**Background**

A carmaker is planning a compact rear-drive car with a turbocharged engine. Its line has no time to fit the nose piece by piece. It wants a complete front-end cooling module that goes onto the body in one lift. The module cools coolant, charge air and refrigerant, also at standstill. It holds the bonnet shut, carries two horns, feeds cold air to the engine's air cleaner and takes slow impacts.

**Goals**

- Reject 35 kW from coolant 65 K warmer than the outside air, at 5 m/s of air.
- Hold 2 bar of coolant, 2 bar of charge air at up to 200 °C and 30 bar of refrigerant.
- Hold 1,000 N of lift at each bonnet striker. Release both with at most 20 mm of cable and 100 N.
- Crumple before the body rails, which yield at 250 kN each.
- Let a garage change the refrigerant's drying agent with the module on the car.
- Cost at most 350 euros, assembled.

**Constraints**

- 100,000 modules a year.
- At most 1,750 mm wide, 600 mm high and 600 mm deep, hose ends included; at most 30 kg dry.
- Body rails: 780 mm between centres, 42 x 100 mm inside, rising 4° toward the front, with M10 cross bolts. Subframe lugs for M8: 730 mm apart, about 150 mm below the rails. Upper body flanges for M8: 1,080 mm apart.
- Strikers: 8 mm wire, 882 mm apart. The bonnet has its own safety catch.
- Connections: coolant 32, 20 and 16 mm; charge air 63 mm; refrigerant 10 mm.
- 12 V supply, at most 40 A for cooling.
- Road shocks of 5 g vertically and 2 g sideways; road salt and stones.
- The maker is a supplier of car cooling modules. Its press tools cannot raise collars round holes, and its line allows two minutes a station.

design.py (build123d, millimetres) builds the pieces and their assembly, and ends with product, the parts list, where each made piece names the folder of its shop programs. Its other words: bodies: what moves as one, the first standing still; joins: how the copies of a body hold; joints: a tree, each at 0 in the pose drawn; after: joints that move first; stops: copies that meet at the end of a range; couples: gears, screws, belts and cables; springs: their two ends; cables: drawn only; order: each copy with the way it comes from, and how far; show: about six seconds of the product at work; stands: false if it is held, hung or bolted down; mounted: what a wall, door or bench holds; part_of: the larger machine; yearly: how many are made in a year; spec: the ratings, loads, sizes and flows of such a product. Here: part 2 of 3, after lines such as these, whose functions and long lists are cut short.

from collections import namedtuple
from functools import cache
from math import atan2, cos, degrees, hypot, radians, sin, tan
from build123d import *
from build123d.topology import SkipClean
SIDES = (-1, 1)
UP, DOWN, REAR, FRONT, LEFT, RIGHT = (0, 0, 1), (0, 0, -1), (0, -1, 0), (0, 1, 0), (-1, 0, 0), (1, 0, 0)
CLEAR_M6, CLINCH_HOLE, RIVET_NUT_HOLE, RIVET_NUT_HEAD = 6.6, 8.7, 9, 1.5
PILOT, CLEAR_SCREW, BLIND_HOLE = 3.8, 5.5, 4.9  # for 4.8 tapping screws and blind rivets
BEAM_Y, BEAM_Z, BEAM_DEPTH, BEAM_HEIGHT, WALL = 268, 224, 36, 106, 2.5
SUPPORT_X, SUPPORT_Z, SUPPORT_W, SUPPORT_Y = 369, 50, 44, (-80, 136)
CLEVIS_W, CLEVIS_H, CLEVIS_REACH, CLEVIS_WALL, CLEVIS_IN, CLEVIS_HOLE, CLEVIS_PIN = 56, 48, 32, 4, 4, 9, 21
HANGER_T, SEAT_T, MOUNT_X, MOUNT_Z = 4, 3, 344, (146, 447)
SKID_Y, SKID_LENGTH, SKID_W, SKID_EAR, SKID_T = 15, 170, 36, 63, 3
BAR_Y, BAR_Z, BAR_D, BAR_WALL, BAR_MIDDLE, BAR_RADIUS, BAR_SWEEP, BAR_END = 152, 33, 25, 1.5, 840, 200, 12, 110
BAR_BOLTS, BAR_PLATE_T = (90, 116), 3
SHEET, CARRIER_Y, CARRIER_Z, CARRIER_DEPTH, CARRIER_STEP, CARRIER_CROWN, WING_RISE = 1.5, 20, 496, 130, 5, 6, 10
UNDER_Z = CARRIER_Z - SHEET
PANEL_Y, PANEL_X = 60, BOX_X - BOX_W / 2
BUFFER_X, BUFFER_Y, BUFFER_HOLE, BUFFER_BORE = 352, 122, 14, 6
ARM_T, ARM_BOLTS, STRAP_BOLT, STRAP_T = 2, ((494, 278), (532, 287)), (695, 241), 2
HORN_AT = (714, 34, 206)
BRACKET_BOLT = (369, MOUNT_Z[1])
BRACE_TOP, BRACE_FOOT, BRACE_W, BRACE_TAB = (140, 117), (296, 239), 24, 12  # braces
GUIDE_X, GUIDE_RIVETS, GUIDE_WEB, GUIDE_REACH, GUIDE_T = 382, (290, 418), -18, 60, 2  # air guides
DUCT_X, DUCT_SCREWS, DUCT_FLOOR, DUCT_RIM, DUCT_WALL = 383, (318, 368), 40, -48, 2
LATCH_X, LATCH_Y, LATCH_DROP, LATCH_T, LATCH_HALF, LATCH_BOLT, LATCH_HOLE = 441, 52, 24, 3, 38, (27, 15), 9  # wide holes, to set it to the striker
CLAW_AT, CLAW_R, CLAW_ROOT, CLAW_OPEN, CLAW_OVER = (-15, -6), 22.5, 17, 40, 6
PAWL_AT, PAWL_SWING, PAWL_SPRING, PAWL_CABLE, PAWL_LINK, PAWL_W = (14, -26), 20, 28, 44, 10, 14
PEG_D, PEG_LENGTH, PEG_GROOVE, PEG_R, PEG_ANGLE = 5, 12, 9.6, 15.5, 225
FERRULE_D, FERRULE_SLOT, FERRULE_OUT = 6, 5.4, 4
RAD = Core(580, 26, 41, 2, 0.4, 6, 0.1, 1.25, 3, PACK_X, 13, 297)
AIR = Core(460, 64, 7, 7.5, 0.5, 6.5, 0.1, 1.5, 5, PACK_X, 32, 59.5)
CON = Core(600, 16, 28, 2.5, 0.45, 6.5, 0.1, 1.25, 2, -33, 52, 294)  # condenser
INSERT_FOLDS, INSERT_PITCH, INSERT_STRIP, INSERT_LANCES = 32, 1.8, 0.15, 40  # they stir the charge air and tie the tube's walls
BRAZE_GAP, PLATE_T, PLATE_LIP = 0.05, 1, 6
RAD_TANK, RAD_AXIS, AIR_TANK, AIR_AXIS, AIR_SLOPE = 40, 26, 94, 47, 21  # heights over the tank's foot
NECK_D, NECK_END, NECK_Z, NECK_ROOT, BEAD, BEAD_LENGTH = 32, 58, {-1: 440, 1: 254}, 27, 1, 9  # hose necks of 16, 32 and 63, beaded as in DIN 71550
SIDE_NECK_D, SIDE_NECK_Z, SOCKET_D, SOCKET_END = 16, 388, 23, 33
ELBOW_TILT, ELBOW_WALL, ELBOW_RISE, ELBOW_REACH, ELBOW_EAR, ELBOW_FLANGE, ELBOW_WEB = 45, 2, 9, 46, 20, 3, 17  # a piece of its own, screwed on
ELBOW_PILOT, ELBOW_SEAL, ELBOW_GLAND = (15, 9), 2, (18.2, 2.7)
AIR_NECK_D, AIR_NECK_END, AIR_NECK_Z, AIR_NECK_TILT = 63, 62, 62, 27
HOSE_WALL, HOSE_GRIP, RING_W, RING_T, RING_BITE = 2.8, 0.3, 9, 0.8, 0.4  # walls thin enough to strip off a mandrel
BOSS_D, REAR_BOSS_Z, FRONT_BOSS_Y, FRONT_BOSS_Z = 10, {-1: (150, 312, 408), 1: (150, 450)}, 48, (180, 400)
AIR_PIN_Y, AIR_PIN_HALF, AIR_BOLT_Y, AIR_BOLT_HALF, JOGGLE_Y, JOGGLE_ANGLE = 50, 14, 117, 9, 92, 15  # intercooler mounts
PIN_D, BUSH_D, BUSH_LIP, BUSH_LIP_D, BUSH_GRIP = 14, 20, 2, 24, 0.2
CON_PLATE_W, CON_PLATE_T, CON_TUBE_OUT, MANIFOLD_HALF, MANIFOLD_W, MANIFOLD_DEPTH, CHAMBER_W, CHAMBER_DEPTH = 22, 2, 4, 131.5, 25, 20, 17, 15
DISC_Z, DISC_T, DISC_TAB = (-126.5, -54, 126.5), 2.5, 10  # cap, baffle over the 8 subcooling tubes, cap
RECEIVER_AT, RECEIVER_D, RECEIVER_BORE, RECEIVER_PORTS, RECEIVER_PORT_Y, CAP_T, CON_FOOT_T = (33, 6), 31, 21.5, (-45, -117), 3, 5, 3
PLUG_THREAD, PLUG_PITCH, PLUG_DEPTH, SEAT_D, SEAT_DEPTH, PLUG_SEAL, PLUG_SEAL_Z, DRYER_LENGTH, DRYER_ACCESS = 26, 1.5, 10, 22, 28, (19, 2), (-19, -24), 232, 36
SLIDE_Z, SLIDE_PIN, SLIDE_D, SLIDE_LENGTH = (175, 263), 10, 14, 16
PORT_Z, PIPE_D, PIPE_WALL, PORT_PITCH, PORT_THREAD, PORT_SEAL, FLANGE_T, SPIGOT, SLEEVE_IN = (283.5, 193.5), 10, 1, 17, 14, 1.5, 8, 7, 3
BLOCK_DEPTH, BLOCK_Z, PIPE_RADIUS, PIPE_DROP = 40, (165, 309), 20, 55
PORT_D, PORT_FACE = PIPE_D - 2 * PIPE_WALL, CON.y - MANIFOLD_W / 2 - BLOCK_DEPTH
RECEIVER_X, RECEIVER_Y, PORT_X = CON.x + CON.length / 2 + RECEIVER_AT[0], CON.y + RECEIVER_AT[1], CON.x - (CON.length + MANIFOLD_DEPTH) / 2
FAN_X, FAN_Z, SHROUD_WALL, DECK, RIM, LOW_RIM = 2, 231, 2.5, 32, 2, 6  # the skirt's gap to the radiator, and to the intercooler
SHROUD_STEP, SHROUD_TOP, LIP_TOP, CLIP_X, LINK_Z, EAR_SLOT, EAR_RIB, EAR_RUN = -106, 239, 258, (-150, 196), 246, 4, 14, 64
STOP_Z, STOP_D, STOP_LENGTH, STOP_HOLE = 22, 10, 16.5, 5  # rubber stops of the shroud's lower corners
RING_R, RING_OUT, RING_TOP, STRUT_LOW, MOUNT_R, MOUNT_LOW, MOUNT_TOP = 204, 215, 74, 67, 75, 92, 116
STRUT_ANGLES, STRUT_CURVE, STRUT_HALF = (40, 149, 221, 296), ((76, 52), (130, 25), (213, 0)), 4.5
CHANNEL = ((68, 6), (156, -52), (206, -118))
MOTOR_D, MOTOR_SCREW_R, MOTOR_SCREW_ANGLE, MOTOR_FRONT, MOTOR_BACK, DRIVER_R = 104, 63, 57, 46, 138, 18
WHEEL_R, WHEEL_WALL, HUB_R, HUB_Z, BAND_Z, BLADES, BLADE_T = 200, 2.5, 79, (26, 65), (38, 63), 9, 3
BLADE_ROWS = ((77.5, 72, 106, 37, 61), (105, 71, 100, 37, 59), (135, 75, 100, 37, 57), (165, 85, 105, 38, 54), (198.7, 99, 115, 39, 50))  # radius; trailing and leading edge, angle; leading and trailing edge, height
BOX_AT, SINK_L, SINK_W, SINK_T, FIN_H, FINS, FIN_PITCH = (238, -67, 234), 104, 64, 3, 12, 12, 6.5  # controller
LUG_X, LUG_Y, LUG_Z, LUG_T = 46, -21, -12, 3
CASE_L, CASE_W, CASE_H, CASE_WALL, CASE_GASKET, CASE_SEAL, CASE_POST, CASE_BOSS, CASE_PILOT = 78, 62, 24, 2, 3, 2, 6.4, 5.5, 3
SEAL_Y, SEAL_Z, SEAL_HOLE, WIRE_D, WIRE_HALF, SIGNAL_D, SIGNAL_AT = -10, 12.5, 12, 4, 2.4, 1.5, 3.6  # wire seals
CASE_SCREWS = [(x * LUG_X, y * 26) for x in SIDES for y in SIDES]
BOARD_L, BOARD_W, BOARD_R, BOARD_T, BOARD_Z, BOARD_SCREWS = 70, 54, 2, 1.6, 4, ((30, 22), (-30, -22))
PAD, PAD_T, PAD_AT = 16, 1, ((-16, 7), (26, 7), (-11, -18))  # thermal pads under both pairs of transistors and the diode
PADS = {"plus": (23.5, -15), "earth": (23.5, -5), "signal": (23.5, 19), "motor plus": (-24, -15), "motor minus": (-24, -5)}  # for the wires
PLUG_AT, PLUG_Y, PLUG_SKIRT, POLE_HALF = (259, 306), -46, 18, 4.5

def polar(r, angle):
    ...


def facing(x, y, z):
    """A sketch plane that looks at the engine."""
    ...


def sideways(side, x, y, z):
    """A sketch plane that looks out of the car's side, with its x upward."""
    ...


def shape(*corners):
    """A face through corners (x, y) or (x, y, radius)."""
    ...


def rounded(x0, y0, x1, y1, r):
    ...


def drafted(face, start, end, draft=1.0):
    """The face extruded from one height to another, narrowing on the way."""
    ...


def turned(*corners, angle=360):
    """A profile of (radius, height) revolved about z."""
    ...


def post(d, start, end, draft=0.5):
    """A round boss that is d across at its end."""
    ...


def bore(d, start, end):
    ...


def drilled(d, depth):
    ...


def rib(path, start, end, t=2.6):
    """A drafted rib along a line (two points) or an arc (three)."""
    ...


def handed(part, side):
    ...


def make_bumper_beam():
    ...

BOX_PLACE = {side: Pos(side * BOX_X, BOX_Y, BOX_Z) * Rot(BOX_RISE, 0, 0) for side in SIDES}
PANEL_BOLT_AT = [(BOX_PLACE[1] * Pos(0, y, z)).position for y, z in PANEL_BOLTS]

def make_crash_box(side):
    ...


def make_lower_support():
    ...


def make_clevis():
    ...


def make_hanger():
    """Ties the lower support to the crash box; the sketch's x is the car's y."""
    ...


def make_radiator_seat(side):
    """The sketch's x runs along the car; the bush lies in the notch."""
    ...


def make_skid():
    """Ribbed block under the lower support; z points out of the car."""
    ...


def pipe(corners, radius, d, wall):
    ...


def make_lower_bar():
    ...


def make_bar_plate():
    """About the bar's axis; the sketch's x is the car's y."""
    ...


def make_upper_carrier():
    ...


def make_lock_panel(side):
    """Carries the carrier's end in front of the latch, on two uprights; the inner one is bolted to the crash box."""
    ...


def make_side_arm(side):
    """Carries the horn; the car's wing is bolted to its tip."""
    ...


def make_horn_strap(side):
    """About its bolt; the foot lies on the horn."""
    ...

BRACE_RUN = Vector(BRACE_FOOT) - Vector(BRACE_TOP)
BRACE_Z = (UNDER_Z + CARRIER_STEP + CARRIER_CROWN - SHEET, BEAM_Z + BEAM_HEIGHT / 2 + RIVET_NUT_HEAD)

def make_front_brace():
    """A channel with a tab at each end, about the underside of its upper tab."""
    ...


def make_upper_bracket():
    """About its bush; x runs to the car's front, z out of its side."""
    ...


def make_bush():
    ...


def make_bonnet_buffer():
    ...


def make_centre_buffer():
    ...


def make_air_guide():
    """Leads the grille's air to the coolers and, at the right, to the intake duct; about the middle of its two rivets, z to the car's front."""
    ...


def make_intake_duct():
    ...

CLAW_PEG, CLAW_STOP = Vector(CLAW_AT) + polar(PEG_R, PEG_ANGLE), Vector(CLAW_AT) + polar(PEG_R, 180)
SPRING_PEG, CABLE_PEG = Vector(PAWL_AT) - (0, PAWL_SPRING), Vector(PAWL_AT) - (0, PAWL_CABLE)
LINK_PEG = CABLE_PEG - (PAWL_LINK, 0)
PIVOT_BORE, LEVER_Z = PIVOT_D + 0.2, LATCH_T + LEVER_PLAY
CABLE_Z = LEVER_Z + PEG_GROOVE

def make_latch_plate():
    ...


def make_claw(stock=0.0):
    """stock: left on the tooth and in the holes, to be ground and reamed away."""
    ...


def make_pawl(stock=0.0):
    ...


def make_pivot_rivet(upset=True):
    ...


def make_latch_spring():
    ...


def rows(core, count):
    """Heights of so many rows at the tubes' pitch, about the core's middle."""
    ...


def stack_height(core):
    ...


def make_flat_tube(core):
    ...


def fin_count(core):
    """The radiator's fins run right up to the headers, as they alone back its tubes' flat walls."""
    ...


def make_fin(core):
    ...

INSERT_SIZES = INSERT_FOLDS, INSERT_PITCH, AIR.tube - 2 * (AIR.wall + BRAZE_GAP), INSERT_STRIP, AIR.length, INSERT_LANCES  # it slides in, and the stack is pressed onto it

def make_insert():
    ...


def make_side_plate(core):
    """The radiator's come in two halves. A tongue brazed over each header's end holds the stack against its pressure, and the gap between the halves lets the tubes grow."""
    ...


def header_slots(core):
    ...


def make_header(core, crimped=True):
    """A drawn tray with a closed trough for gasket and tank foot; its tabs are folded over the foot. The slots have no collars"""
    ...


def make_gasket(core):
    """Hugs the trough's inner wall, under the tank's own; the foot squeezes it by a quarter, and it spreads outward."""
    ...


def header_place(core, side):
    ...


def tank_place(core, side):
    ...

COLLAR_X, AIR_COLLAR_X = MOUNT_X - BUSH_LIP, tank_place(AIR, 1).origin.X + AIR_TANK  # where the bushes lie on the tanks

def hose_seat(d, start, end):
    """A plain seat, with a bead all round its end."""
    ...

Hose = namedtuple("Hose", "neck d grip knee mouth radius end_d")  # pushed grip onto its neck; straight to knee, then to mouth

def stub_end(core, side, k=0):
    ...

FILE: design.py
ELBOW = Plane(stub_end(RAD, -1, 1).origin, (-cos(radians(ELBOW_TILT)), 0, -sin(radians(ELBOW_TILT))), REAR)
ELBOW_SPIGOT, ELBOW_SCREW = Plane((0, 0, ELBOW_RISE), z_dir=RIGHT), polar(ELBOW_EAR, 90 - ELBOW_TILT)

def elbow_bores():
    r, top = ELBOW_PILOT[0] / 2 - ELBOW_WALL, ELBOW_RISE + SIDE_NECK_D / 2 - ELBOW_WALL
    return Rot(0, 0, 180) * turned((0, -ELBOW_PILOT[1]), (r + 0.25, -ELBOW_PILOT[1]), (r, top, 2), (0, top)), ELBOW_SPIGOT * post(2 * r - 1.2, ELBOW_REACH, 0, 1)


def make_side_elbow():
    """Its pilot seals in the tank's socket by an O-ring; the ear's screw holds it and sets its direction."""
    r, top = SIDE_NECK_D / 2, ELBOW_RISE + SIDE_NECK_D / 2 + 0.5
    with BuildPart() as elbow:
        with BuildSketch():
            Circle(SOCKET_D / 2)
            SlotCenterPoint(tuple(ELBOW_SCREW / 2)[:2], tuple(ELBOW_SCREW)[:2], BOSS_D + 2)
            with Locations(ELBOW_SCREW):
                Circle(CLEAR_SCREW / 2, mode=Mode.SUBTRACT)
        extrude(amount=ELBOW_FLANGE)
        add(turned((0, -ELBOW_PILOT[1]), (ELBOW_PILOT[0] / 2 - 0.6, -ELBOW_PILOT[1]), (ELBOW_PILOT[0] / 2, 1.5 - ELBOW_PILOT[1]), (ELBOW_PILOT[0] / 2, 0), (r + 0.6, 0), (r + 0.3, top, 3), (0, top)))
        extrude(Plane.YZ * shape((-r - 0.2, 0), (r + 0.2, 0), (r + 0.1, ELBOW_RISE), (-r - 0.1, ELBOW_RISE)), ELBOW_WEB, dir=RIGHT)
        add(ELBOW_SPIGOT * hose_seat(SIDE_NECK_D, 0, ELBOW_REACH))
        add(elbow_bores(), mode=Mode.SUBTRACT)
    return elbow.part


HOSES = {
    "Inlet hose": Hose(stub_end(RAD, -1), NECK_D, 30, 20, (-312, -100, 429), 40, NECK_D),
    "Outlet hose": Hose(stub_end(RAD, 1), NECK_D, 30, 8, (304, -88, 246), 14, 20),
    "Side hose": Hose(Plane(ELBOW.location * ELBOW_SPIGOT.offset(ELBOW_REACH).location), SIDE_NECK_D, 22, 4, (-352, -32, 344), 20, SIDE_NECK_D),
    "Hot air hose": Hose(stub_end(AIR, -1), AIR_NECK_D, 34, 52, (-198, -185, 227), 60, AIR_NECK_D),
    "Cool air hose": Hose(stub_end(AIR, 1), AIR_NECK_D, 34, 72, (234, -208, 175), 56, AIR_NECK_D),
}


def hose_plane(hose):
    """The hose lies in this plane's x and y, from the neck's end along x."""
    return Plane(hose.neck.origin, hose.neck.z_dir, hose.neck.z_dir.cross(Vector(hose.mouth) - hose.neck.origin))


def hose_corners(hose):
    end = hose_plane(hose).to_local_coords(Vector(hose.mouth))
    return Vector(-hose.grip, 0), Vector(hose.knee, 0), Vector(end.X, end.Y)


def hose_legs(hose, grow):
    """The bore (grow 0) or the outside: the leg on the neck with half of the bend, and the rest, which ends short of the engine."""
    start, knee, end = hose_corners(hose)
    way, r, last = (end - knee).normalized(), hose.d / 2 - HOSE_GRIP + grow, hose.end_d / 2 - HOSE_GRIP + grow
    bend, radius = Vector(1, 0).get_angle(way), max(hose.radius, hose.d / 2 + HOSE_WALL + 1)
    lead = radius * tan(radians(bend / 2))
    entry, leave, hinge = Plane(knee - (lead, 0), z_dir=(1, 0, 0)), Plane(knee + way * lead, z_dir=way), Axis(knee + (-lead, radius), (0, 0, 1))
    half = Solid.revolve(entry * Face(Wire.make_circle(r)), bend / 2, hinge)
    rest = (end - leave.origin).length
    outlet = turned((0, 0), (r, 0), *[(last, rest * 0.6)] * (last < r), (last, rest), (0, rest))
    return (entry * bore(2 * r, start.X - entry.origin.X, 0)).fuse(half), (leave * outlet).fuse(half.rotate(hinge, bend / 2))


def make_hose(name):
    with BuildPart() as hose:
        add(hose_legs(HOSES[name], HOSE_WALL))
        add(hose_legs(HOSES[name], 0), mode=Mode.SUBTRACT)
    return hose.part


AIR_MOUNT_X = AIR_COLLAR_X + BUSH_LIP
JOGGLE = SUPPORT_X - SUPPORT_W / 2 - RIVET_NUT_HEAD - SEAT_T - AIR_MOUNT_X


def make_air_bracket():
    """Holds an air tank's two bushes, and steps out to the lower support; x runs to the car's front, z out of its side."""
    knee, bolts, wide, narrow = JOGGLE_Y - AIR_PIN_Y, AIR_BOLT_Y - AIR_PIN_Y, AIR_PIN_HALF + 15, AIR_BOLT_HALF + 10
    half = [(-15, wide, 14), (12, wide, 20), (32, narrow, 20), (bolts + 11, narrow, 6)]
    with BuildPart() as bracket:
        with BuildSketch(Plane.XZ):
            with BuildLine():
                FilletPolyline((-20, 0), (knee, 0), (knee + JOGGLE / tan(radians(JOGGLE_ANGLE)), JOGGLE), (bolts + 20, JOGGLE), radius=[2 * SEAT_T, SEAT_T])
                offset(amount=SEAT_T, side=Side.LEFT)
            make_face()
        extrude(amount=wide + 5, both=True)
        with BuildSketch():
            add(shape(*half, *[(x, -y, r) for x, y, r in half[::-1]]))
            for x, y, d in ((0, AIR_PIN_HALF, BUSH_D), (bolts, AIR_BOLT_HALF, CLEAR_M6)):
                with Locations((x, -y), (x, y)):
                    Circle(d / 2, mode=Mode.SUBTRACT)
        extrude(amount=20, both=True, mode=Mode.INTERSECT)
    return bracket.part


def chamber(inset=0.0):
    """Across a condenser tank, with x outward from the plate's face."""
    near, far, w = CON_PLATE_T + inset, CON_PLATE_T + CHAMBER_DEPTH - inset, CHAMBER_W / 2 - inset
    return shape((near, -w), (far, -w, w - 0.01), (far, w, w - 0.01), (near, w))


def make_condenser_plate():
    """The baffle and both caps stand in it by their tabs."""
    with BuildPart() as plate:
        with BuildSketch():
            RectangleRounded(2 * MANIFOLD_HALF, CON_PLATE_W, 1)
            add(header_slots(CON), mode=Mode.SUBTRACT)
            with Locations(*[(z, 0) for z in DISC_Z]):
                Rectangle(DISC_T + 2 * BRAZE_GAP, DISC_TAB + 2 * BRAZE_GAP, mode=Mode.SUBTRACT)
        extrude(amount=CON_PLATE_T)
    return plate.part


def make_manifold_disc():
    with BuildPart() as disc:
        with BuildSketch():
            add(chamber(BRAZE_GAP))
            add(shape((-1, -DISC_TAB / 2, 0.8), (2 * CON_PLATE_T, -DISC_TAB / 2), (2 * CON_PLATE_T, DISC_TAB / 2), (-1, DISC_TAB / 2, 0.8)))
        extrude(amount=DISC_T / 2, both=True)
    return disc.part


CON_SCREW = Vector(tank_place(RAD, 1).origin.X + RAD_AXIS - header_place(CON, 1).origin.X, FRONT_BOSS_Y + CON_FOOT_T - CON.y)


def manifold_section(side):
    """The left tank has a flat for the port block; the right one carries the receiver's bottle and the flange for the screws."""
    w, x = MANIFOLD_W / 2, MANIFOLD_DEPTH
    with BuildSketch() as section:
        add(shape((0, -w, 0.5), (x, -w, 1 if side < 0 else w - 1), (x, w, w - 1), (0, w, 0.5)))
        if side > 0:
            add([shape((x / 2, -w / 2), (RECEIVER_AT[0], -w / 2), (RECEIVER_AT[0], w - 1), (x / 2, w - 1)), rounded(RECEIVER_AT[0], CON_SCREW.Y - CON_FOOT_T, CON_SCREW.X + 8, CON_SCREW.Y, 1)])
            with Locations(RECEIVER_AT):
                Circle(RECEIVER_D / 2)
                Circle(RECEIVER_BORE / 2, mode=Mode.SUBTRACT)
        add(chamber(), mode=Mode.SUBTRACT)
        Rectangle(2 * CON_PLATE_T, CON_PLATE_W + 2 * BRAZE_GAP, mode=Mode.SUBTRACT)
    return section.face() if side > 0 else section.face().mirror(Plane.YZ)


def sleeve_hole(z):
    return Plane((-MANIFOLD_DEPTH / 2, -MANIFOLD_W / 2, z - CON.z), z_dir=FRONT)


MANIFOLD_BORES = ((PORT_D, MANIFOLD_W / 2 - 4), (PIPE_D + 2 * BRAZE_GAP, SLEEVE_IN))  # passage, sleeve
TAP_DRILL = PLUG_THREAD - PLUG_PITCH


def make_manifold():
    with BuildPart() as manifold:
        extrude(manifold_section(-1), MANIFOLD_HALF, both=True)
        add([sleeve_hole(z) * drilled(d, depth) for z in PORT_Z for d, depth in MANIFOLD_BORES], mode=Mode.SUBTRACT)
    return manifold.part


def make_receiver():
    """The condensing tubes empty into the bottle over the baffle; liquid leaves it at the bottom, under the filter, for the subcooling tubes."""
    top, bottom = (Plane((*RECEIVER_AT, way * MANIFOLD_HALF), z_dir=(0, 0, -way)) for way in (1, -1))
    with BuildPart() as receiver:
        extrude(manifold_section(1), MANIFOLD_HALF, both=True)
        add([Plane((0, RECEIVER_PORT_Y, z), z_dir=RIGHT) * bore(PORT_D, CHAMBER_W / 2, RECEIVER_AT[0]) for z in RECEIVER_PORTS], mode=Mode.SUBTRACT)
        add([top * drilled(SEAT_D, SEAT_DEPTH), top * drilled(TAP_DRILL, PLUG_DEPTH + 5), top * bore(PLUG_THREAD, 0, PLUG_DEPTH + 2), bottom * drilled(TAP_DRILL, CAP_T)], mode=Mode.SUBTRACT)
        add([facing(CON_SCREW.X, CON_SCREW.Y, z - CON.z) * bore(CLEAR_SCREW, 0, CON_FOOT_T) for z in FRONT_BOSS_Z], mode=Mode.SUBTRACT)
    return receiver.part


def make_receiver_cap():
    with BuildPart() as cap:
        add(bore(TAP_DRILL - BRAZE_GAP, 0, CAP_T))
    return cap.part


PORT_BORES = ((PORT_D, BLOCK_DEPTH), (PIPE_D + 0.2, SPIGOT + 1), (PIPE_D + 1.6 * PORT_SEAL, 2.5))  # passage, spigot, O-ring


def make_port_block():
    """About the middle of its rear face; two sleeves place it on the manifold."""
    with BuildPart() as block:
        extrude(Pos(0, 0, BLOCK_Z[0]) * rounded(-MANIFOLD_DEPTH / 2, 0, MANIFOLD_DEPTH / 2, BLOCK_DEPTH, 1), BLOCK_Z[1] - BLOCK_Z[0], dir=UP)
        for z in PORT_Z:
            face = Plane((0, 0, z), z_dir=FRONT)
            add([face * drilled(d, depth) for d, depth in PORT_BORES] + [facing(0, BLOCK_DEPTH, z) * drilled(*MANIFOLD_BORES[1])], mode=Mode.SUBTRACT)
            add([Pos(0, 0, PORT_PITCH) * (face * hole) for hole in (drilled(5, PORT_THREAD + 4), bore(6, 0, PORT_THREAD))], mode=Mode.SUBTRACT)
        add([sideways(1, 0, RAD.y - PORT_FACE, z) * bore(SLIDE_D, -MANIFOLD_DEPTH, MANIFOLD_DEPTH) for z in SLIDE_Z], mode=Mode.SUBTRACT)
    return block.part


def straight_tube(d, wall, start, end):
    with BuildPart() as tube:
        add(bore(d, start, end))
        add(bore(d - 2 * wall, start, end), mode=Mode.SUBTRACT)
    return tube.part


def make_port_sleeve():
    return straight_tube(PIPE_D, PIPE_WALL, -SLEEVE_IN, SLEEVE_IN)


SLIDE_WALL = (SLIDE_D - SLIDE_PIN) / 2 + BUSH_GRIP


def make_slide_bush():
    return straight_tube(SLIDE_D, SLIDE_WALL, -SLIDE_LENGTH / 2, SLIDE_LENGTH / 2)


FLANGE_W, FLANGE_Y, FLANGE_R = 21, (-11, PORT_PITCH + 9), 10

FLANGE_HOLES = ((0, PIPE_D + 2 * BRAZE_GAP), (PORT_PITCH, CLEAR_M6))  # pipe, bolt


def make_line_flange():
    with BuildPart() as plate:
        with BuildSketch():
            add(rounded(-FLANGE_W / 2, FLANGE_Y[0], FLANGE_W / 2, FLANGE_Y[1], FLANGE_R))
            for y, d in FLANGE_HOLES:
                with Locations((0, y)):
                    Circle(d / 2, mode=Mode.SUBTRACT)
        extrude(amount=FLANGE_T)
    return plate.part


GAS_PIPE_END, LIQUID_PIPE = 58, ((0, 0, -SPIGOT), (0, 0, 32), (0, -PIPE_DROP, 32), (0, -PIPE_DROP, 68))


def make_gas_pipe():
    return straight_tube(PIPE_D, PIPE_WALL, -SPIGOT, GAS_PIPE_END)


def make_liquid_pipe():
    return pipe(LIQUID_PIPE, PIPE_RADIUS, PIPE_D, PIPE_WALL)


# ---------------------------------------------------------------- fan
def deck_outline(inset=0.0):
    i, top, step = inset, SHROUD_TOP, SHROUD_STEP
    return shape((-282 + i, top - i, 6 - i), (-282 + i, step + i, 6 - i), (-219 + i, step + i, 6 + i), (-219 + i, -229 + i, 10 - i),
                 (229 - i, -229 + i, 10 - i), (229 - i, step + i, 6 + i), (292 - i, step + i, 6 - i), (292 - i, top - i, 6 - i))

def shroud_bulge(inset):
    """The raised corner at the inlet hose."""
    i = inset * 1.1
    return drafted(shape((-278 + i, 222 - i, 8 - i), (-278 + i, 136 + i, 8 - i), (-206 - i, 118 + i, 8 - i), (-146 - i, 182, 8 - i), (-146 - i, 222 - i, 8 - i)), DECK - SHROUD_WALL, DECK + 9 - inset, 20)


def shroud_screws():
    return [Vector(tank_place(RAD, side).origin.X + side * RAD_AXIS - FAN_X, z - FAN_Z) for side in SIDES for z in REAR_BOSS_Z[side]]


def shroud_stops():
    """The lower corners lean on the rims of the intercooler's headers."""
    return [Vector(tank_place(AIR, side).origin.X + side - FAN_X, STOP_Z - FAN_Z) for side in SIDES]


def shroud_posts():
    """Two for the controller and one for its plug, with their heights."""
    return [(Vector(BOX_AT[0] + LUG_Z - FAN_X, BOX_AT[2] + way * LUG_X - FAN_Z), LUG_Y - BOX_AT[1]) for way in SIDES] + [(Vector(PLUG_AT) - (FAN_X, FAN_Z), -PLUG_Y)]


def throat(grow=0.0):
    """The room under the struts, in which the wheel runs."""
    return turned((0, DECK - 5), (RING_R + 0.5 + grow, DECK - 5), (RING_R + grow, STRUT_LOW), (MOUNT_R + 3, MOUNT_LOW), (0, MOUNT_LOW))


def rails(points, half, run_on):
    """Two concentric arcs beside the arc through the points, as a function of side and share of the way."""
    arc = Edge.make_three_point_arc(*points)
    turn = degrees((arc.length + run_on) / arc.radius) * (1 if (arc @ 0 - arc.arc_center).cross(arc % 0).Z > 0 else -1)
    return lambda way, share: arc.arc_center + ((arc @ 0 - arc.arc_center) * (1 + way * half / arc.radius)).rotate(Axis.Z, turn * share)


@cache
def lattice():
    """Struts, cable channel and motor ring."""
    low, top, t = DECK - 1, MOUNT_TOP + 1, 3.4
    at, channel = rails([polar(r, a) for r, a in STRUT_CURVE], STRUT_HALF, 10), rails(CHANNEL, 7, 0)
    with BuildPart() as strut:
        add([rib([at(way, start), at(way, 0.5), at(way, 1)], low, top, t) for way, start in zip(SIDES, (0.01, -0.04))])
        add([rib([at((-1) ** k, 0.12 + 0.105 * k), at(-((-1) ** k), 0.15 + 0.105 * k)], low, top, t - 0.4) for k in range(7)])
        add(post(2 * RING_R + 4, low, top), mode=Mode.INTERSECT)
        for way in SIDES:  # each rail goes on as a gusset outside the ring
            end = next(p for p in (at(way, k / 200) for k in range(200)) if p.length > RING_R + 0.5)
            add(rib([end, (end * 1.15).rotate(Axis.Z, way * 2)], low, top, t - 0.4))
    with BuildPart() as frame:
        add([Rot(0, 0, a) * strut.part for a in STRUT_ANGLES])
        add([Rot(0, 0, a) * rib([at(1, 0.3), polar(99, 54), polar(MOUNT_R, 76)], low, top, t) for a in STRUT_ANGLES[:3]])
        add([rib([channel(way, start), channel(way, 0.5), channel(way, 1)], low, top, t) for way, start in zip(SIDES, (0.05, 0.01))])
        add([rib([channel(-1, share), channel(1, share)], low, height, t - 0.4) for share, height in ((0.2, 97), (0.45, 88), (0.7, 78))])
        add(rib([polar(MOUNT_R, 40), (101, 22), channel(1, 0.36)], low, top, t))
        add(turned((MOUNT_R - 20, low), (RING_OUT + 22, low), (RING_OUT + 22, DECK + 2), (RING_OUT + 1, RING_TOP + 6), (MOUNT_R + 6, MOUNT_TOP), (MOUNT_R - 20, MOUNT_TOP)), mode=Mode.INTERSECT)
        add(throat(1), mode=Mode.SUBTRACT)
        for r, inner in ((MOTOR_D / 2 + 2, 1.8), (MOUNT_R, 1.2)):
            add(turned((r - 1.5, MOUNT_LOW), (r + 1.5, MOUNT_LOW), (r + 1.2, MOUNT_TOP), (r - inner, MOUNT_TOP)))
        with PolarLocations(0, 3, MOTOR_SCREW_ANGLE):
            add([rib([polar(MOTOR_D / 2 + 2.5, a), polar(MOUNT_R - 0.5, b)], MOUNT_LOW, MOUNT_TOP, 2.4) for a, b in ((0, 0), (30, 16), (36, 52), (84, 68), (90, 104))])
            add(Pos(MOTOR_SCREW_R, 0) * post(BOSS_D, MOUNT_LOW, MOUNT_TOP))
            add(Pos(MOTOR_SCREW_R, 0) * bore(PILOT, MOUNT_LOW + 4, MOUNT_TOP), mode=Mode.SUBTRACT)
    return frame.part


DECK_RIBS = (  # path, height over the deck
    (((-279, 236), (290, 236)), 8), (((-279, 227), (290, 227)), 6), *((((x, 224), (x, 238)), 13) for x in (-232, -184, 169, 215)),
    (((-232, 231.5), (-184, 231.5)), 12), (((169, 231.5), (215, 231.5)), 12), (((173, 226), (173, 150)), 6),
    (((188, 154), (199, 168), (215, 173)), 7), (((214, 173), (290, 173)), 7), (((176, 128), (290, 128)), 7), (((226, 127), (226, 66)), 5),
    (((-160, -160), (-160, -226)), 6), (((-215, -222), (-60, -222)), 5), (((60, -222), (225, -222)), 5), (((214, -123), (214, -221)), 4), (((196, -122), (226, -122)), 8),
    (((-279, 112), (-279, -100)), 5), (((-279, 86), (-208, 86)), 3), *((((-276, y), (-258, y)), 10) for y in (34, 24, 10)), (((-259, 8), (-259, 36)), 9),
    (((-278, LIP_TOP - 3), (288, LIP_TOP - 3)), 3), *((((x - 4, LINK_Z + way * 3.3), (x + 4, LINK_Z + way * 3.3)), 8) for x in CLIP_X for way in SIDES),  # clips of the latches' link
    *((((x, 68), (x, 94)), 9) for x in (-296, -285)), (((-222, 132), (-186, 132)), 14), (((-221, 131), (-221, 112)), 13), (((-222, 113), (-190, 108)), 12),
)


def make_shroud():
    under = DECK - SHROUD_WALL
    with BuildPart() as shroud:
        add(drafted(deck_outline(), under, RIM, 0.8))
        add(drafted(deck_outline(SHROUD_WALL - 0.4), RIM, under, 0.8), mode=Mode.SUBTRACT)
        extrude(rounded(-300, -300, 300, SHROUD_STEP - 1, 1), LOW_RIM, dir=UP, mode=Mode.SUBTRACT)
        with BuildSketch(Plane.XY.offset(under)):
            add([deck_outline(), rounded(-282, SHROUD_TOP - 20, 292, LIP_TOP, 6)])
            for at in shroud_screws():
                way = 1 if at.X > 0 else -1
                add(shape((at.X - way * 40, at.Y - 16), (at.X + way * 9, at.Y - 9, 6), (at.X + way * 9, at.Y + 9, 6), (at.X - way * 40, at.Y + 16)))
            add([rounded(at.X - 20 * (at.X > 0) - 7, at.Y - 9, at.X + 20 * (at.X < 0) + 7, at.Y + 9, 5) for at in shroud_stops()])
        extrude(amount=SHROUD_WALL)
        add(shroud_bulge(0))
        add([rib(path, DECK - 1, DECK + high, 2) for path, high in DECK_RIBS])
        add([rib([at + (-EAR_RUN * at.X / abs(at.X), way * 15), at + (0, way * 8)], DECK - 1, DECK + EAR_RIB, 2.2) for at in shroud_screws() for way in SIDES])
        add(shroud_bulge(SHROUD_WALL), mode=Mode.SUBTRACT)
        add([rib(path, DECK + 8, DECK + 13, 2) for path in (((-268, 210), (-154, 210)), ((-268, 176), (-166, 176)), ((-267, 175), (-267, 211)), ((-155, 186), (-155, 211)))])
        add(turned((RING_R - 1, under), (RING_R + 3.3, under), (RING_R + 2.7, RING_TOP), (RING_R + 0.2, RING_TOP), (RING_R, STRUT_LOW), (RING_R - 1, STRUT_LOW)))
        add(turned((RING_OUT - 2.5, DECK), (RING_OUT + 0.3, DECK), (RING_OUT - 0.1, RING_TOP - 8), (RING_OUT - 2.1, RING_TOP - 8)))
        add([rib([polar(RING_R + 2, a), polar(RING_OUT - 1, a)], DECK - 1, RING_TOP - 9, 2.2) for a in range(12, 360, 20) if all(abs(a - b) > 6 for b in (*STRUT_ANGLES, 332))])
        add(throat(), mode=Mode.SUBTRACT)
        add(lattice())
        for at, high in shroud_posts():
            add(Pos(at) * post(BOSS_D, DECK - 1, high))
            add(Pos(at) * bore(PILOT, under + 1.5, high), mode=Mode.SUBTRACT)
        with BuildSketch(Plane.XY.offset(under)):
            for at in shroud_screws():  # the left screws stand in slots
                with Locations(at):
                    SlotCenterToCenter(EAR_SLOT, CLEAR_SCREW) if at.X < 0 else Circle(CLEAR_SCREW / 2)
            with Locations(*shroud_stops()):
                Circle(STOP_HOLE / 2)
            with Locations((BOX_AT[0] - SINK_T - FIN_H / 2 - FAN_X - 2, BOX_AT[2] - FAN_Z)):  # the fan draws air through the controller's fins
                RectangleRounded(FIN_H - 2, (FINS - 2) * FIN_PITCH, 2)
        extrude(amount=SHROUD_WALL, mode=Mode.SUBTRACT)
    return shroud.part


def blade_face(past=0.0):
    """The blade's face toward the radiator, run on past both edges by so many degrees."""
    grid = []
    for r, trail, lead, low, high in BLADE_ROWS:
        shares = [(k * (1 + 2 * past / (lead - trail)) / 4 - past / (lead - trail)) for k in range(5)]
        grid.append([polar(r, lead + (trail - lead) * s) + (0, 0, low + (high - low) * (0.7 * s + 0.3 * s * s)) for s in shares])
    return Face.make_surface_from_array_of_points(grid, tol=0.02)


def hub_form(inset):
    r, z = HUB_R - inset, HUB_Z[0] + inset
    return turned((0, z), (r - 0.35, z, 7 - inset), (r, HUB_Z[1]), (0, HUB_Z[1]))


def make_fan_wheel():
    (low, high), t = BAND_Z, WHEEL_WALL
    with BuildPart() as wheel:
        add(hub_form(0))
        add(turned((WHEEL_R - t, low), (WHEEL_R, low), (WHEEL_R - 0.23, high), (WHEEL_R - t + 0.23, high)))
        with PolarLocations(0, BLADES):
            add(Solid.extrude(blade_face(), (0, 0, BLADE_T)))
        add(hub_form(t), mode=Mode.SUBTRACT)
        with PolarLocations(0, BLADES):
            add(rib([(DRIVER_R + 12, 0), (HUB_R, 0)], HUB_Z[0] + 2, MOTOR_FRONT - 6, 2) & hub_form(t / 2))
        with PolarLocations(52, BLADES, 20):  # air for the motor
            add(bore(10, HUB_Z[0], HUB_Z[0] + t), mode=Mode.SUBTRACT)
        with PolarLocations(DRIVER_R, 3):
            add(bore(CLEAR_SCREW, HUB_Z[0], HUB_Z[0] + t), mode=Mode.SUBTRACT)
        add(bore(12.1, HUB_Z[0], HUB_Z[0] + t), mode=Mode.SUBTRACT)
    return wheel.part


def make_heat_sink(drilled_holes=True):
    with BuildPart() as sink:
        add(drafted(rounded(-SINK_L / 2, -SINK_W / 2, SINK_L / 2, SINK_W / 2, 5), 0, -SINK_T, 2))
        with GridLocations(FIN_PITCH, 1, FINS, 1):
            add(drafted(rounded(-1.5, 2 - SINK_W / 2, 1.5, SINK_W / 2 - 2, 1), 1 - SINK_T, -SINK_T - FIN_H, 2.5))
        with Locations(*PAD_AT):
            add(drafted(rounded(-PAD / 2 - 0.5, -PAD / 2 - 0.5, PAD / 2 + 0.5, PAD / 2 + 0.5, 2), 0, BOARD_Z - PAD_T + 0.2, 5))
        for way in SIDES:
            add(drafted(rounded(way * LUG_X - 5.5, LUG_Y - 0.05, way * LUG_X + 5.5, LUG_Y + LUG_T + 0.05, 1), 1 - SINK_T, LUG_Z - 6, 0.6))
            if drilled_holes:
                add(Plane((way * LUG_X, LUG_Y, LUG_Z), z_dir=FRONT) * bore(CLEAR_SCREW, -1, LUG_T + 1), mode=Mode.SUBTRACT)
        with Locations(*BOARD_SCREWS):
            add(post(6.5, -1, BOARD_Z, 3))
            add(bore(2.4, -2, BOARD_Z), mode=Mode.SUBTRACT)
        with Locations(*CASE_SCREWS):  # the cover is screwed down on posts, which set the gasket's squeeze
            add(post(10.6, 1 - SINK_T, -CASE_BOSS, 2))
            add(post(CASE_POST, -1, CASE_SEAL, 2))
            if drilled_holes:
                add(bore(CASE_PILOT, -CASE_BOSS, CASE_SEAL), mode=Mode.SUBTRACT)
    return sink.part


def case_flange(hole):
    with BuildSketch() as face:
        RectangleRounded(SINK_L, SINK_W, 5)
        RectangleRounded(CASE_L - 2 * CASE_WALL, CASE_W - 2 * CASE_WALL, 2, mode=Mode.SUBTRACT)
        with Locations(*CASE_SCREWS):
            Circle(hole / 2, mode=Mode.SUBTRACT)
    return face.face()


def case_form(inset):
    x, y = CASE_L / 2 - inset, CASE_W / 2 - inset
    body = drafted(rounded(-x, -y, x, y, 4 - inset), 0, CASE_H - inset, 0.6)
    return body.fillet(3 - inset, body.faces().sort_by(Axis.Z)[-1].edges())


def seal_place(way):
    return Plane((way * (CASE_L / 2 - 0.1), SEAL_Y, SEAL_Z), (0, 1, 0), (way, 0, 0))


def make_controller_cover():
    with BuildPart() as cover:
        add(case_form(0))
        extrude(case_flange(4), SHROUD_WALL)
        add([case_form(CASE_WALL), *[seal_place(way) * bore(SEAL_HOLE, -3, 1) for way in SIDES]], mode=Mode.SUBTRACT)
    return cover.part


def make_controller_gasket():
    with BuildPart() as gasket:
        extrude(case_flange(CASE_POST + 0.4), CASE_GASKET)
    return gasket.part


def seal_bores(signal, reach=5):
    """A bore for each wire, 15% under its size."""
    wires = [(-WIRE_HALF, 0, WIRE_D), (WIRE_HALF, 0, WIRE_D), *[(0, SIGNAL_AT, SIGNAL_D)] * signal]
    return [Pos(x, y) * bore(round(0.85 * d, 1), -reach, reach) for x, y, d in wires]


def make_wire_seal(signal):
    """Buttons into the cover, and seals and grips the wires."""
    waist, lip, t = SEAL_HOLE / 2 + 0.6, SEAL_HOLE / 2 + 2.2, CASE_WALL
    with BuildPart() as seal:
        add(turned((0, 2), (lip, 2, 0.8), (lip, 0), (waist, 0), (waist, -t), (lip - 1, -t), (waist - 0.8, -t - 2), (0, -t - 2)))
        add(seal_bores(signal), mode=Mode.SUBTRACT)
    return seal.part


def make_controller_board():
    with BuildPart() as board:
        with BuildSketch():
            RectangleRounded(BOARD_L, BOARD_W, BOARD_R)
            with Locations(*BOARD_SCREWS):
                Circle(1.6, mode=Mode.SUBTRACT)
            with Locations(*[at for name, at in PADS.items() if name != "signal"]):
                Circle(3.75 / 2, mode=Mode.SUBTRACT)  # for wires of 4 mm2
        extrude(amount=BOARD_T)
    return board.part


# ---------------------------------------------------------------- bought parts
def make_motor():
    """Brushed fan motor with its splash cover and three ears."""
    r, ear = MOTOR_D / 2, MOUNT_TOP + 2
    with BuildPart() as motor:
        add(turned((6.1, MOTOR_FRONT), (r, MOTOR_FRONT, 5), (r, MOUNT_TOP), (66, MOUNT_TOP), (66, ear + 5, 4), (42, MOTOR_BACK, 14), (0, MOTOR_BACK), (0, 110), (6.1, 110)))
        with PolarLocations(MOTOR_SCREW_R, 3, MOTOR_SCREW_ANGLE):
            add(Pos(0, 0, ear) * Solid.extrude(rounded(-8, -8, 12, 8, 4), (0, 0, 30)), mode=Mode.SUBTRACT)
            add(bore(15, MOUNT_TOP, ear))
            add(bore(CLEAR_SCREW, MOUNT_TOP, ear), mode=Mode.SUBTRACT)
    return motor.part


def make_motor_shaft():
    """With the driver flange that takes the wheel."""
    face = HUB_Z[0] + WHEEL_WALL
    with BuildPart() as shaft:
        add(turned((0, HUB_Z[0]), (6, HUB_Z[0]), (6, face), (DRIVER_R + 7, face), (DRIVER_R + 7, face + 8), (9, face + 8), (9, MOTOR_FRONT - 0.2), (6, MOTOR_FRONT - 0.2), (6, 109.8), (0, 109.8)))
        with PolarLocations(DRIVER_R, 3):
            add(bore(5, face, face + 8), mode=Mode.SUBTRACT)
    return shaft.part


def make_horn(side):
    """Trumpet horn, about the foot of its M6 stud."""
    with BuildPart() as horn:
        add(turned((0, 12), (3, 12), (3, 0), (20, 0, 4), (24, -13, 2), (44, -15, 2), (44, -24, 2), (41, -24), (41, -44, 8), (0, -44)))
        for rim, throat_, mode in (((25, 22, 6), (13, 10, 5), Mode.ADD), ((23, 20, 4), (9, 6, 3), Mode.SUBTRACT)):
            ends = [facing(4, y, z) * rounded(-w, -h, w, h, r) for (w, h, r), y, z in ((rim, -54, -44), (throat_, -12 if mode == Mode.ADD else -16, -36))]
            add(Solid.make_loft([end.outer_wire() for end in ends]), mode=mode)
        add(Pos(0, 0, -15) * Rot(0, 0, -25) * Solid.extrude(rounded(18, -9, 62, 9, 3), (0, 0, 13)))  # plug
    return handed(horn.part, side)


def make_connector():
    """Sealed three-pole plug and socket, on a fir-tree peg whose barbs are drawn as they lie in the hole. Its skirt covers the controller's wires."""
    with BuildPart() as plug:
        extrude(rounded(-16, -28, 16, 2, 3), 22)
        extrude(Pos(0, 0, 2) * rounded(-13, 0, 13, 26, 2), 18)
        extrude(Pos(0, 0, 22) * rounded(-5, -18, 5, 0, 1), 4)
        extrude(Pos(0, 0, 2) * rounded(-13, -32, 13, PLUG_SKIRT - 28, 2), 18, mode=Mode.SUBTRACT)
        add(bore(PILOT - 0.8, -10, 0))
        add([bore(PILOT + 0.08, -z, 1.2 - z) for z in range(2, 12, 2)])
    return plug.part


def make_dryer():
    """Desiccant cartridge on its screw plug. Its O-rings pass the thread untouched. Its lip fills the bottle, so that the liquid passes the filter cage, whose mesh is left out"""
    r, seat, lip, root, low = 8, SEAT_D / 2 - 0.1, RECEIVER_BORE / 2 - 0.2, PLUG_SEAL[0] / 2, -DRYER_LENGTH
    grooves = [at for z in PLUG_SEAL_Z for at in ((seat, z + 1.4), (root, z + 1.4), (root, z - 1.4), (seat, z - 1.4))]
    with BuildPart() as dryer:
        add(turned((0, 6), (RECEIVER_D / 2, 6, 1), (RECEIVER_D / 2, 0), (PLUG_THREAD / 2, 0), (PLUG_THREAD / 2, -PLUG_DEPTH), (seat, -PLUG_DEPTH), *grooves, (seat, 1 - SEAT_DEPTH), (r, 1 - SEAT_DEPTH),
                   (r, low + 4), (lip, low + 4), (lip, low + 2), (r, low), (r - 2, low), (r - 2, low + 40), (0, low + 40)))
        extrude(Plane.XZ * rounded(-4, low + 7, 4, low + 37, 2), r, both=True, mode=Mode.SUBTRACT)
        extrude(shape(*[tuple(polar(5.8, 60 * k))[:2] for k in range(6)]), 6, dir=UP, mode=Mode.SUBTRACT)
    return dryer.part


def make_shroud_stop():
    r, t = STOP_HOLE / 2, SHROUD_WALL
    return turned((0, -STOP_LENGTH), (STOP_D / 2 - 1, -STOP_LENGTH, 1), (STOP_D / 2, 0), (r, 0), (r, t), (r + 0.8, t), (r - 1, t + 3), (0, t + 3))


def make_ring(d):
    r = d / 2 - HOSE_GRIP + HOSE_WALL - RING_BITE
    return turned((r, 0), (r + RING_T, 0), (r + RING_T, RING_W), (r, RING_W))


def hex_head(d):
    """Flanged M6 head or nut on z = 0."""
    with BuildPart() as head:
        with BuildSketch():
            RegularPolygon(5, 6, major_radius=False)
        extrude(amount=d)
        add(turned((0, 0), (7.1, 0), (7.1, 1.1), (5, 2), (0, 2)))
    return head.part


def make_flange_bolt(length):
    return hex_head(6.6) + turned((0, 0), (3, 0), (3, 1 - length), (2.3, -length), (0, -length))


def make_flange_nut():
    return hex_head(6) - bore(6, 0, 6)


def make_pan_screw(d, length, point=True):
    tip = [(d / 2, 0.8 * d - length), (0.1 * d, -length)] if point else [(d / 2, 0.6 - length), (d / 2 - 0.6, -length)]
    head = turned((0, -length), (0, 0.74 * d), (0.95 * d, 0.74 * d, 0.4 * d), (0.95 * d, 0), (d / 2, 0), *tip)
    return head.cut(*[Rot(0, 0, a) * Solid.make_box(d, d / 5, d, Plane((-d / 2, -d / 10, 0.35 * d))) for a in (0, 90)])


def make_clinch_nut():
    return turned((3, -0.9), (CLINCH_HOLE / 2, -0.9), (CLINCH_HOLE / 2, 0), (5.5, 0), (5.5, 4), (3, 4))


def make_rivet_nut():
    return turned((3.6, RIVET_NUT_HEAD), (6.5, RIVET_NUT_HEAD), (6.5, 0), (4.5, 0), (4.5, -11), (3, -11), (3, -4.5), (3.6, -4.5))


def make_blind_rivet(grip):
    """As set, with its mandrel."""
    return turned((0, 2), (2.5, 2), (5.05, 0.7), (5.05, 0), (2.4, 0), (2.4, -grip), (3.3, -grip), (3.5, -grip - 2), (2.6, -grip - 4.8), (0, -grip - 6.7))


def make_peg():
    """The ridges of the grooved pins stand 0.2 over their holes; they are drawn as a plain press fit"""
    r, z = PEG_D / 2 + 0.04, PEG_GROOVE
    return turned((0, 0), (r, 0), (r, z - 0.8), (1.4, z - 0.8), (1.4, z + 0.8), (r, z + 0.8), (r, PEG_LENGTH), (0, PEG_LENGTH))


def make_stop_pin():
    return bore(PEG_D + 0.08, 0, 8)

def make_ferrule():
    """End of a cable's sheath; its groove snaps into the abutment."""
    r, t = FERRULE_D / 2, LATCH_T
    return turned((1, FERRULE_OUT), (r + 1.5, FERRULE_OUT, 1), (r + 1.5, 0), (r, 0), (r, -t), (r + 1.5, -t), (r + 1.5, -t - 2), (1, -t - 2))


def make_o_ring(d, cord):
    return Solid.make_torus((d + cord) / 2, cord / 2)


def make_thermal_pad():
    return Solid.extrude(rounded(-PAD / 2, -PAD / 2, PAD / 2, PAD / 2, 1), (0, 0, PAD_T))


# ---------------------------------------------------------------- places
FAN = facing(FAN_X, 0, FAN_Z).location
CONTROLLER = sideways(1, *BOX_AT).location
LATCHES = [facing(side * LATCH_X, LATCH_Y, UNDER_Z - LATCH_DROP).location for side in SIDES]
ABUTMENTS = ((0, 1), (0, -1), (1, 1))  # latch and side: the release cable, and both ends of the link
PEGS = [(k, at) for k in (0, 1) for at in (CLAW_PEG, SPRING_PEG, CABLE_PEG)] + [(0, LINK_PEG)]

SPRING_ENDS = [peg + (0, 0, CABLE_Z) for peg in (CLAW_PEG, SPRING_PEG)]
SPRING_PLACE = Plane(SPRING_ENDS[0], z_dir=SPRING_PEG - CLAW_PEG).offset(PEG_D / 2).location


def toward(way, x, y, z):
    """Places a part with its z along way."""
    return Plane((x, y, z), z_dir=way).location


def outward(side, x, y, z):
    """Places a sheet that is drawn in the car's y and z, or a piece that serves both sides by turning over."""
    return Plane((side * x, y, z), (0, 1, 0), (side, 0, 0)).location


def flank(side, x, y):
    """Places a piece upright on the floor's level, with its z out of the car's side."""
    return Plane((side * x, y, 0), (0, side, 0), (side, 0, 0)).location


def tubes(core):
    return [Pos(core.x, core.y, core.z + z) for z in rows(core, core.tubes)]


def fins(core):
    return [Pos(core.x - (fin_count(core) - 1) * core.pitch / 2, core.y - (core.depth - core.tube) / 2, core.z + z - core.fin / 2) for z in rows(core, core.tubes + 1)]


def inserts():
    return [place * Pos(AIR.length / 2, -(INSERT_FOLDS - 1) * INSERT_PITCH / 2, -INSERT_SIZES[2] / 2) * Rot(0, 0, 90) for place in tubes(AIR)]


def ferrule_place(k, side):
    return LATCHES[k] * toward((side, 0, 0), side * (LATCH_HALF + 2 * LATCH_T), CABLE_PEG.Y, CABLE_Z)


def side_plates(core):
    turns = (180, 0) if core is RAD else (0,)
    return [Pos(core.x, core.y, core.z + way * stack_height(core) / 2) * Rot(90 - 90 * way, 0, turn) for way in SIDES for turn in turns]


def ring_place(name):
    """Right behind the bead, which it cannot pass."""
    return HOSES[name].neck.offset(-BEAD_LENGTH - 1 - RING_W).location


if __name__ == "__main__":
    bolt, short_bolt, nut, clinch, rivet_nut = make_flange_bolt(16), make_flange_bolt(10), make_flange_nut(), make_clinch_nut(), make_rivet_nut()
    screw, small_pan, small_screw, peg = make_pan_screw(4.8, 16), make_pan_screw(4.8, 13), make_pan_screw(3.5, 9.5), make_peg()
    skid_rivet, guide_rivet, ferrule = make_blind_rivet(SKID_T + WALL), make_blind_rivet(GUIDE_T + SHEET), make_ferrule()
    support, clevis, hanger, skid, bar_plate = make_lower_support(), make_clevis(), make_hanger(), make_skid(), make_bar_plate()
    brace, bracket, bush, buffer_, guide = make_front_brace(), make_upper_bracket(), make_bush(), make_bonnet_buffer(), make_air_guide()
    latch_plate, claw, pawl, rivet, spring, stop_pin = make_latch_plate(), make_claw(), make_pawl(), make_pivot_rivet(), make_latch_spring(), make_stop_pin()
    tube, fin, plate = ({core: make(core) for core in (RAD, AIR, CON)} for make in (make_flat_tube, make_fin, make_side_plate))
    header, gasket = ({core: make(core) for core in (RAD, AIR)} for make in (make_header, make_gasket))
    insert, air_bracket, con_plate, disc, line_flange = make_insert(), make_air_bracket(), make_condenser_plate(), make_manifold_disc(), make_line_flange()
    sleeve, slide_bush, ring, air_ring, thermal_pad = make_port_sleeve(), make_slide_bush(), make_ring(NECK_D), make_ring(AIR_NECK_D), make_thermal_pad()
    o_ring, plug_ring, stop = make_o_ring(PIPE_D, PORT_SEAL), make_o_ring(*PLUG_SEAL), make_shroud_stop()
    wheel_screw, board_screw, port_bolt = make_pan_screw(5, 10, False), make_pan_screw(2.9, 6.5), make_flange_bolt(20)
    inner, outer, seat_z, front = SUPPORT_X - SUPPORT_W / 2, SUPPORT_X + SUPPORT_W / 2, CARRIER_Z + CARRIER_STEP, PANEL_Y + SHEET
    braces = [Pos(s * BRACE_TOP[0], BRACE_TOP[1], BRACE_Z[0]) * Rot(0, 0, degrees(atan2(BRACE_RUN.Y, s * BRACE_RUN.X))) for s in SIDES]
    latch_bolts = [(s * LATCH_X + way * LATCH_BOLT[0], LATCH_Y - LATCH_BOLT[1]) for s in SIDES for way in SIDES]
    ports, ends = [facing(PORT_X, PORT_FACE, z).location for z in PORT_Z], {s: Pos(header_place(CON, s).origin) for s in SIDES}
    assembly = Compound(children=[
        Pos(0, BEAM_Y, BEAM_Z) * make_bumper_beam(),  # Bumper beam-1
        BOX_PLACE[-1] * make_crash_box(-1),  # Left crash box-1
        BOX_PLACE[1] * make_crash_box(1),  # Right crash box-1
        *[Pos(s * SUPPORT_X, 0, SUPPORT_Z) * Rot(0, 90 - 90 * s, 0) * support for s in SIDES],  # Lower support
        *[Pos(s * (SUPPORT_X - CLEVIS_IN), SUPPORT_Y[0], SUPPORT_Z) * clevis for s in SIDES],  # Clevis
        *[outward(1, s * (PANEL_X - HANGER_T / 2) - HANGER_T / 2, 0, SUPPORT_Z + SUPPORT_W / 2) * hanger for s in SIDES],  # Hanger
        flank(-1, MOUNT_X, 0) * make_radiator_seat(-1),  # Left seat-1
        flank(1, MOUNT_X, 0) * make_radiator_seat(1),  # Right seat-1
        *[flank(s, MOUNT_X, SKID_Y) * skid for s in SIDES],  # Skid
        *[toward((-s, 0, 0), s * MOUNT_X, SKID_Y + way * SKID_EAR, SUPPORT_Z) * skid_rivet for s in SIDES for way in SIDES],  # Skid rivet
        Pos(0, BAR_Y, BAR_Z) * make_lower_bar(),  # Lower bar-1
        *[outward(1, s * (outer + RIVET_NUT_HEAD + BAR_PLATE_T / 2) - BAR_PLATE_T / 2, BAR_Y, BAR_Z) * bar_plate for s in SIDES],  # Bar plate
        *[toward((s, 0, 0), s * outer, y, SUPPORT_Z) * rivet_nut for s in SIDES for y in BAR_BOLTS],  # Bar nut
        *[toward((s, 0, 0), s * (outer + RIVET_NUT_HEAD + BAR_PLATE_T), y, SUPPORT_Z) * bolt for s in SIDES for y in BAR_BOLTS],  # Bar bolt
        Pos(0, CARRIER_Y, CARRIER_Z) * make_upper_carrier(),  # Upper carrier-1
        facing(0, front, 0).location * make_lock_panel(-1),  # Left lock panel-1
        facing(0, front, 0).location * make_lock_panel(1),  # Right lock panel-1
        *[toward((-s, 0, 0), s * PANEL_X, at.Y, at.Z) * rivet_nut for s in SIDES for at in PANEL_BOLT_AT],  # Panel nut
        *[toward((-s, 0, 0), s * (PANEL_X - 2 * SHEET), at.Y, at.Z) * bolt for s in SIDES for at in PANEL_BOLT_AT],  # Panel bolt
        *[place * brace for place in braces],  # Front brace
        *[place * Rot(180, 0, 0) * clinch for place in braces],  # Brace nut
        *[Pos(s * BRACE_FOOT[0], BRACE_FOOT[1], BEAM_Z + BEAM_HEIGHT / 2) * rivet_nut for s in SIDES],  # Beam nut
        *[Pos(s * BRACE_FOOT[0], BRACE_FOOT[1], BRACE_Z[1] + SHEET) * bolt for s in SIDES],  # Beam bolt
        *[place * Pos(0, 0, 2 * SHEET) * short_bolt for place in braces],  # Brace bolt
        facing(0, PANEL_Y, 0).location * make_side_arm(-1),  # Left side arm-1
        facing(0, PANEL_Y, 0).location * make_side_arm(1),  # Right side arm-1
        *[toward(FRONT, s * x, front, z) * clinch for s in SIDES for x, z in (*ARM_BOLTS, BRACKET_BOLT)],  # Panel clinch nut
        *[toward(REAR, s * x, PANEL_Y - ARM_T, z) * short_bolt for s in SIDES for x, z in (*ARM_BOLTS, STRAP_BOLT)],  # Arm bolt
        facing(-STRAP_BOLT[0], PANEL_Y + STRAP_T, STRAP_BOLT[1]).location * make_horn_strap(-1),  # Left horn strap-1
        facing(STRAP_BOLT[0], PANEL_Y + STRAP_T, STRAP_BOLT[1]).location * make_horn_strap(1),  # Right horn strap-1
        *[toward(FRONT, s * STRAP_BOLT[0], PANEL_Y + STRAP_T, STRAP_BOLT[1]) * clinch for s in SIDES],  # Strap nut
        Pos(-HORN_AT[0], *HORN_AT[1:]) * make_horn(-1),  # Low horn-1
        Pos(HORN_AT) * make_horn(1),  # High horn-1
        *[Pos(s * HORN_AT[0], HORN_AT[1], HORN_AT[2] + STRAP_T) * nut for s in SIDES],  # Horn nut
        *[Pos(s * BUFFER_X, BUFFER_Y, seat_z) * buffer_ for s in SIDES],  # Bonnet buffer
        Pos(0, BUFFER_Y, seat_z + CARRIER_CROWN) * make_centre_buffer(),  # Centre buffer-1
        *[Plane((s * GUIDE_X, front, sum(GUIDE_RIVETS) / 2), LEFT, FRONT).location * guide for s in SIDES],  # Air guide
        *[toward(FRONT, s * GUIDE_X, front + GUIDE_T, z) * guide_rivet for s in SIDES for z in GUIDE_RIVETS],  # Guide rivet
        facing(0, DUCT_RIM, 0).location * make_intake_duct(),  # Intake duct-1
        *[toward(FRONT, DUCT_X, front, z) * screw for z in DUCT_SCREWS],  # Duct screw
        *[place * latch_plate for place in LATCHES],  # Latch plate
        *[place * Pos(*CLAW_AT, LEVER_Z) * claw for place in LATCHES],  # Claw
        *[place * Pos(*PAWL_AT, LEVER_Z) * pawl for place in LATCHES],  # Pawl
        *[place * Pos(*at, LATCH_T) * rivet for place in LATCHES for at in (CLAW_AT, PAWL_AT)],  # Pivot rivet
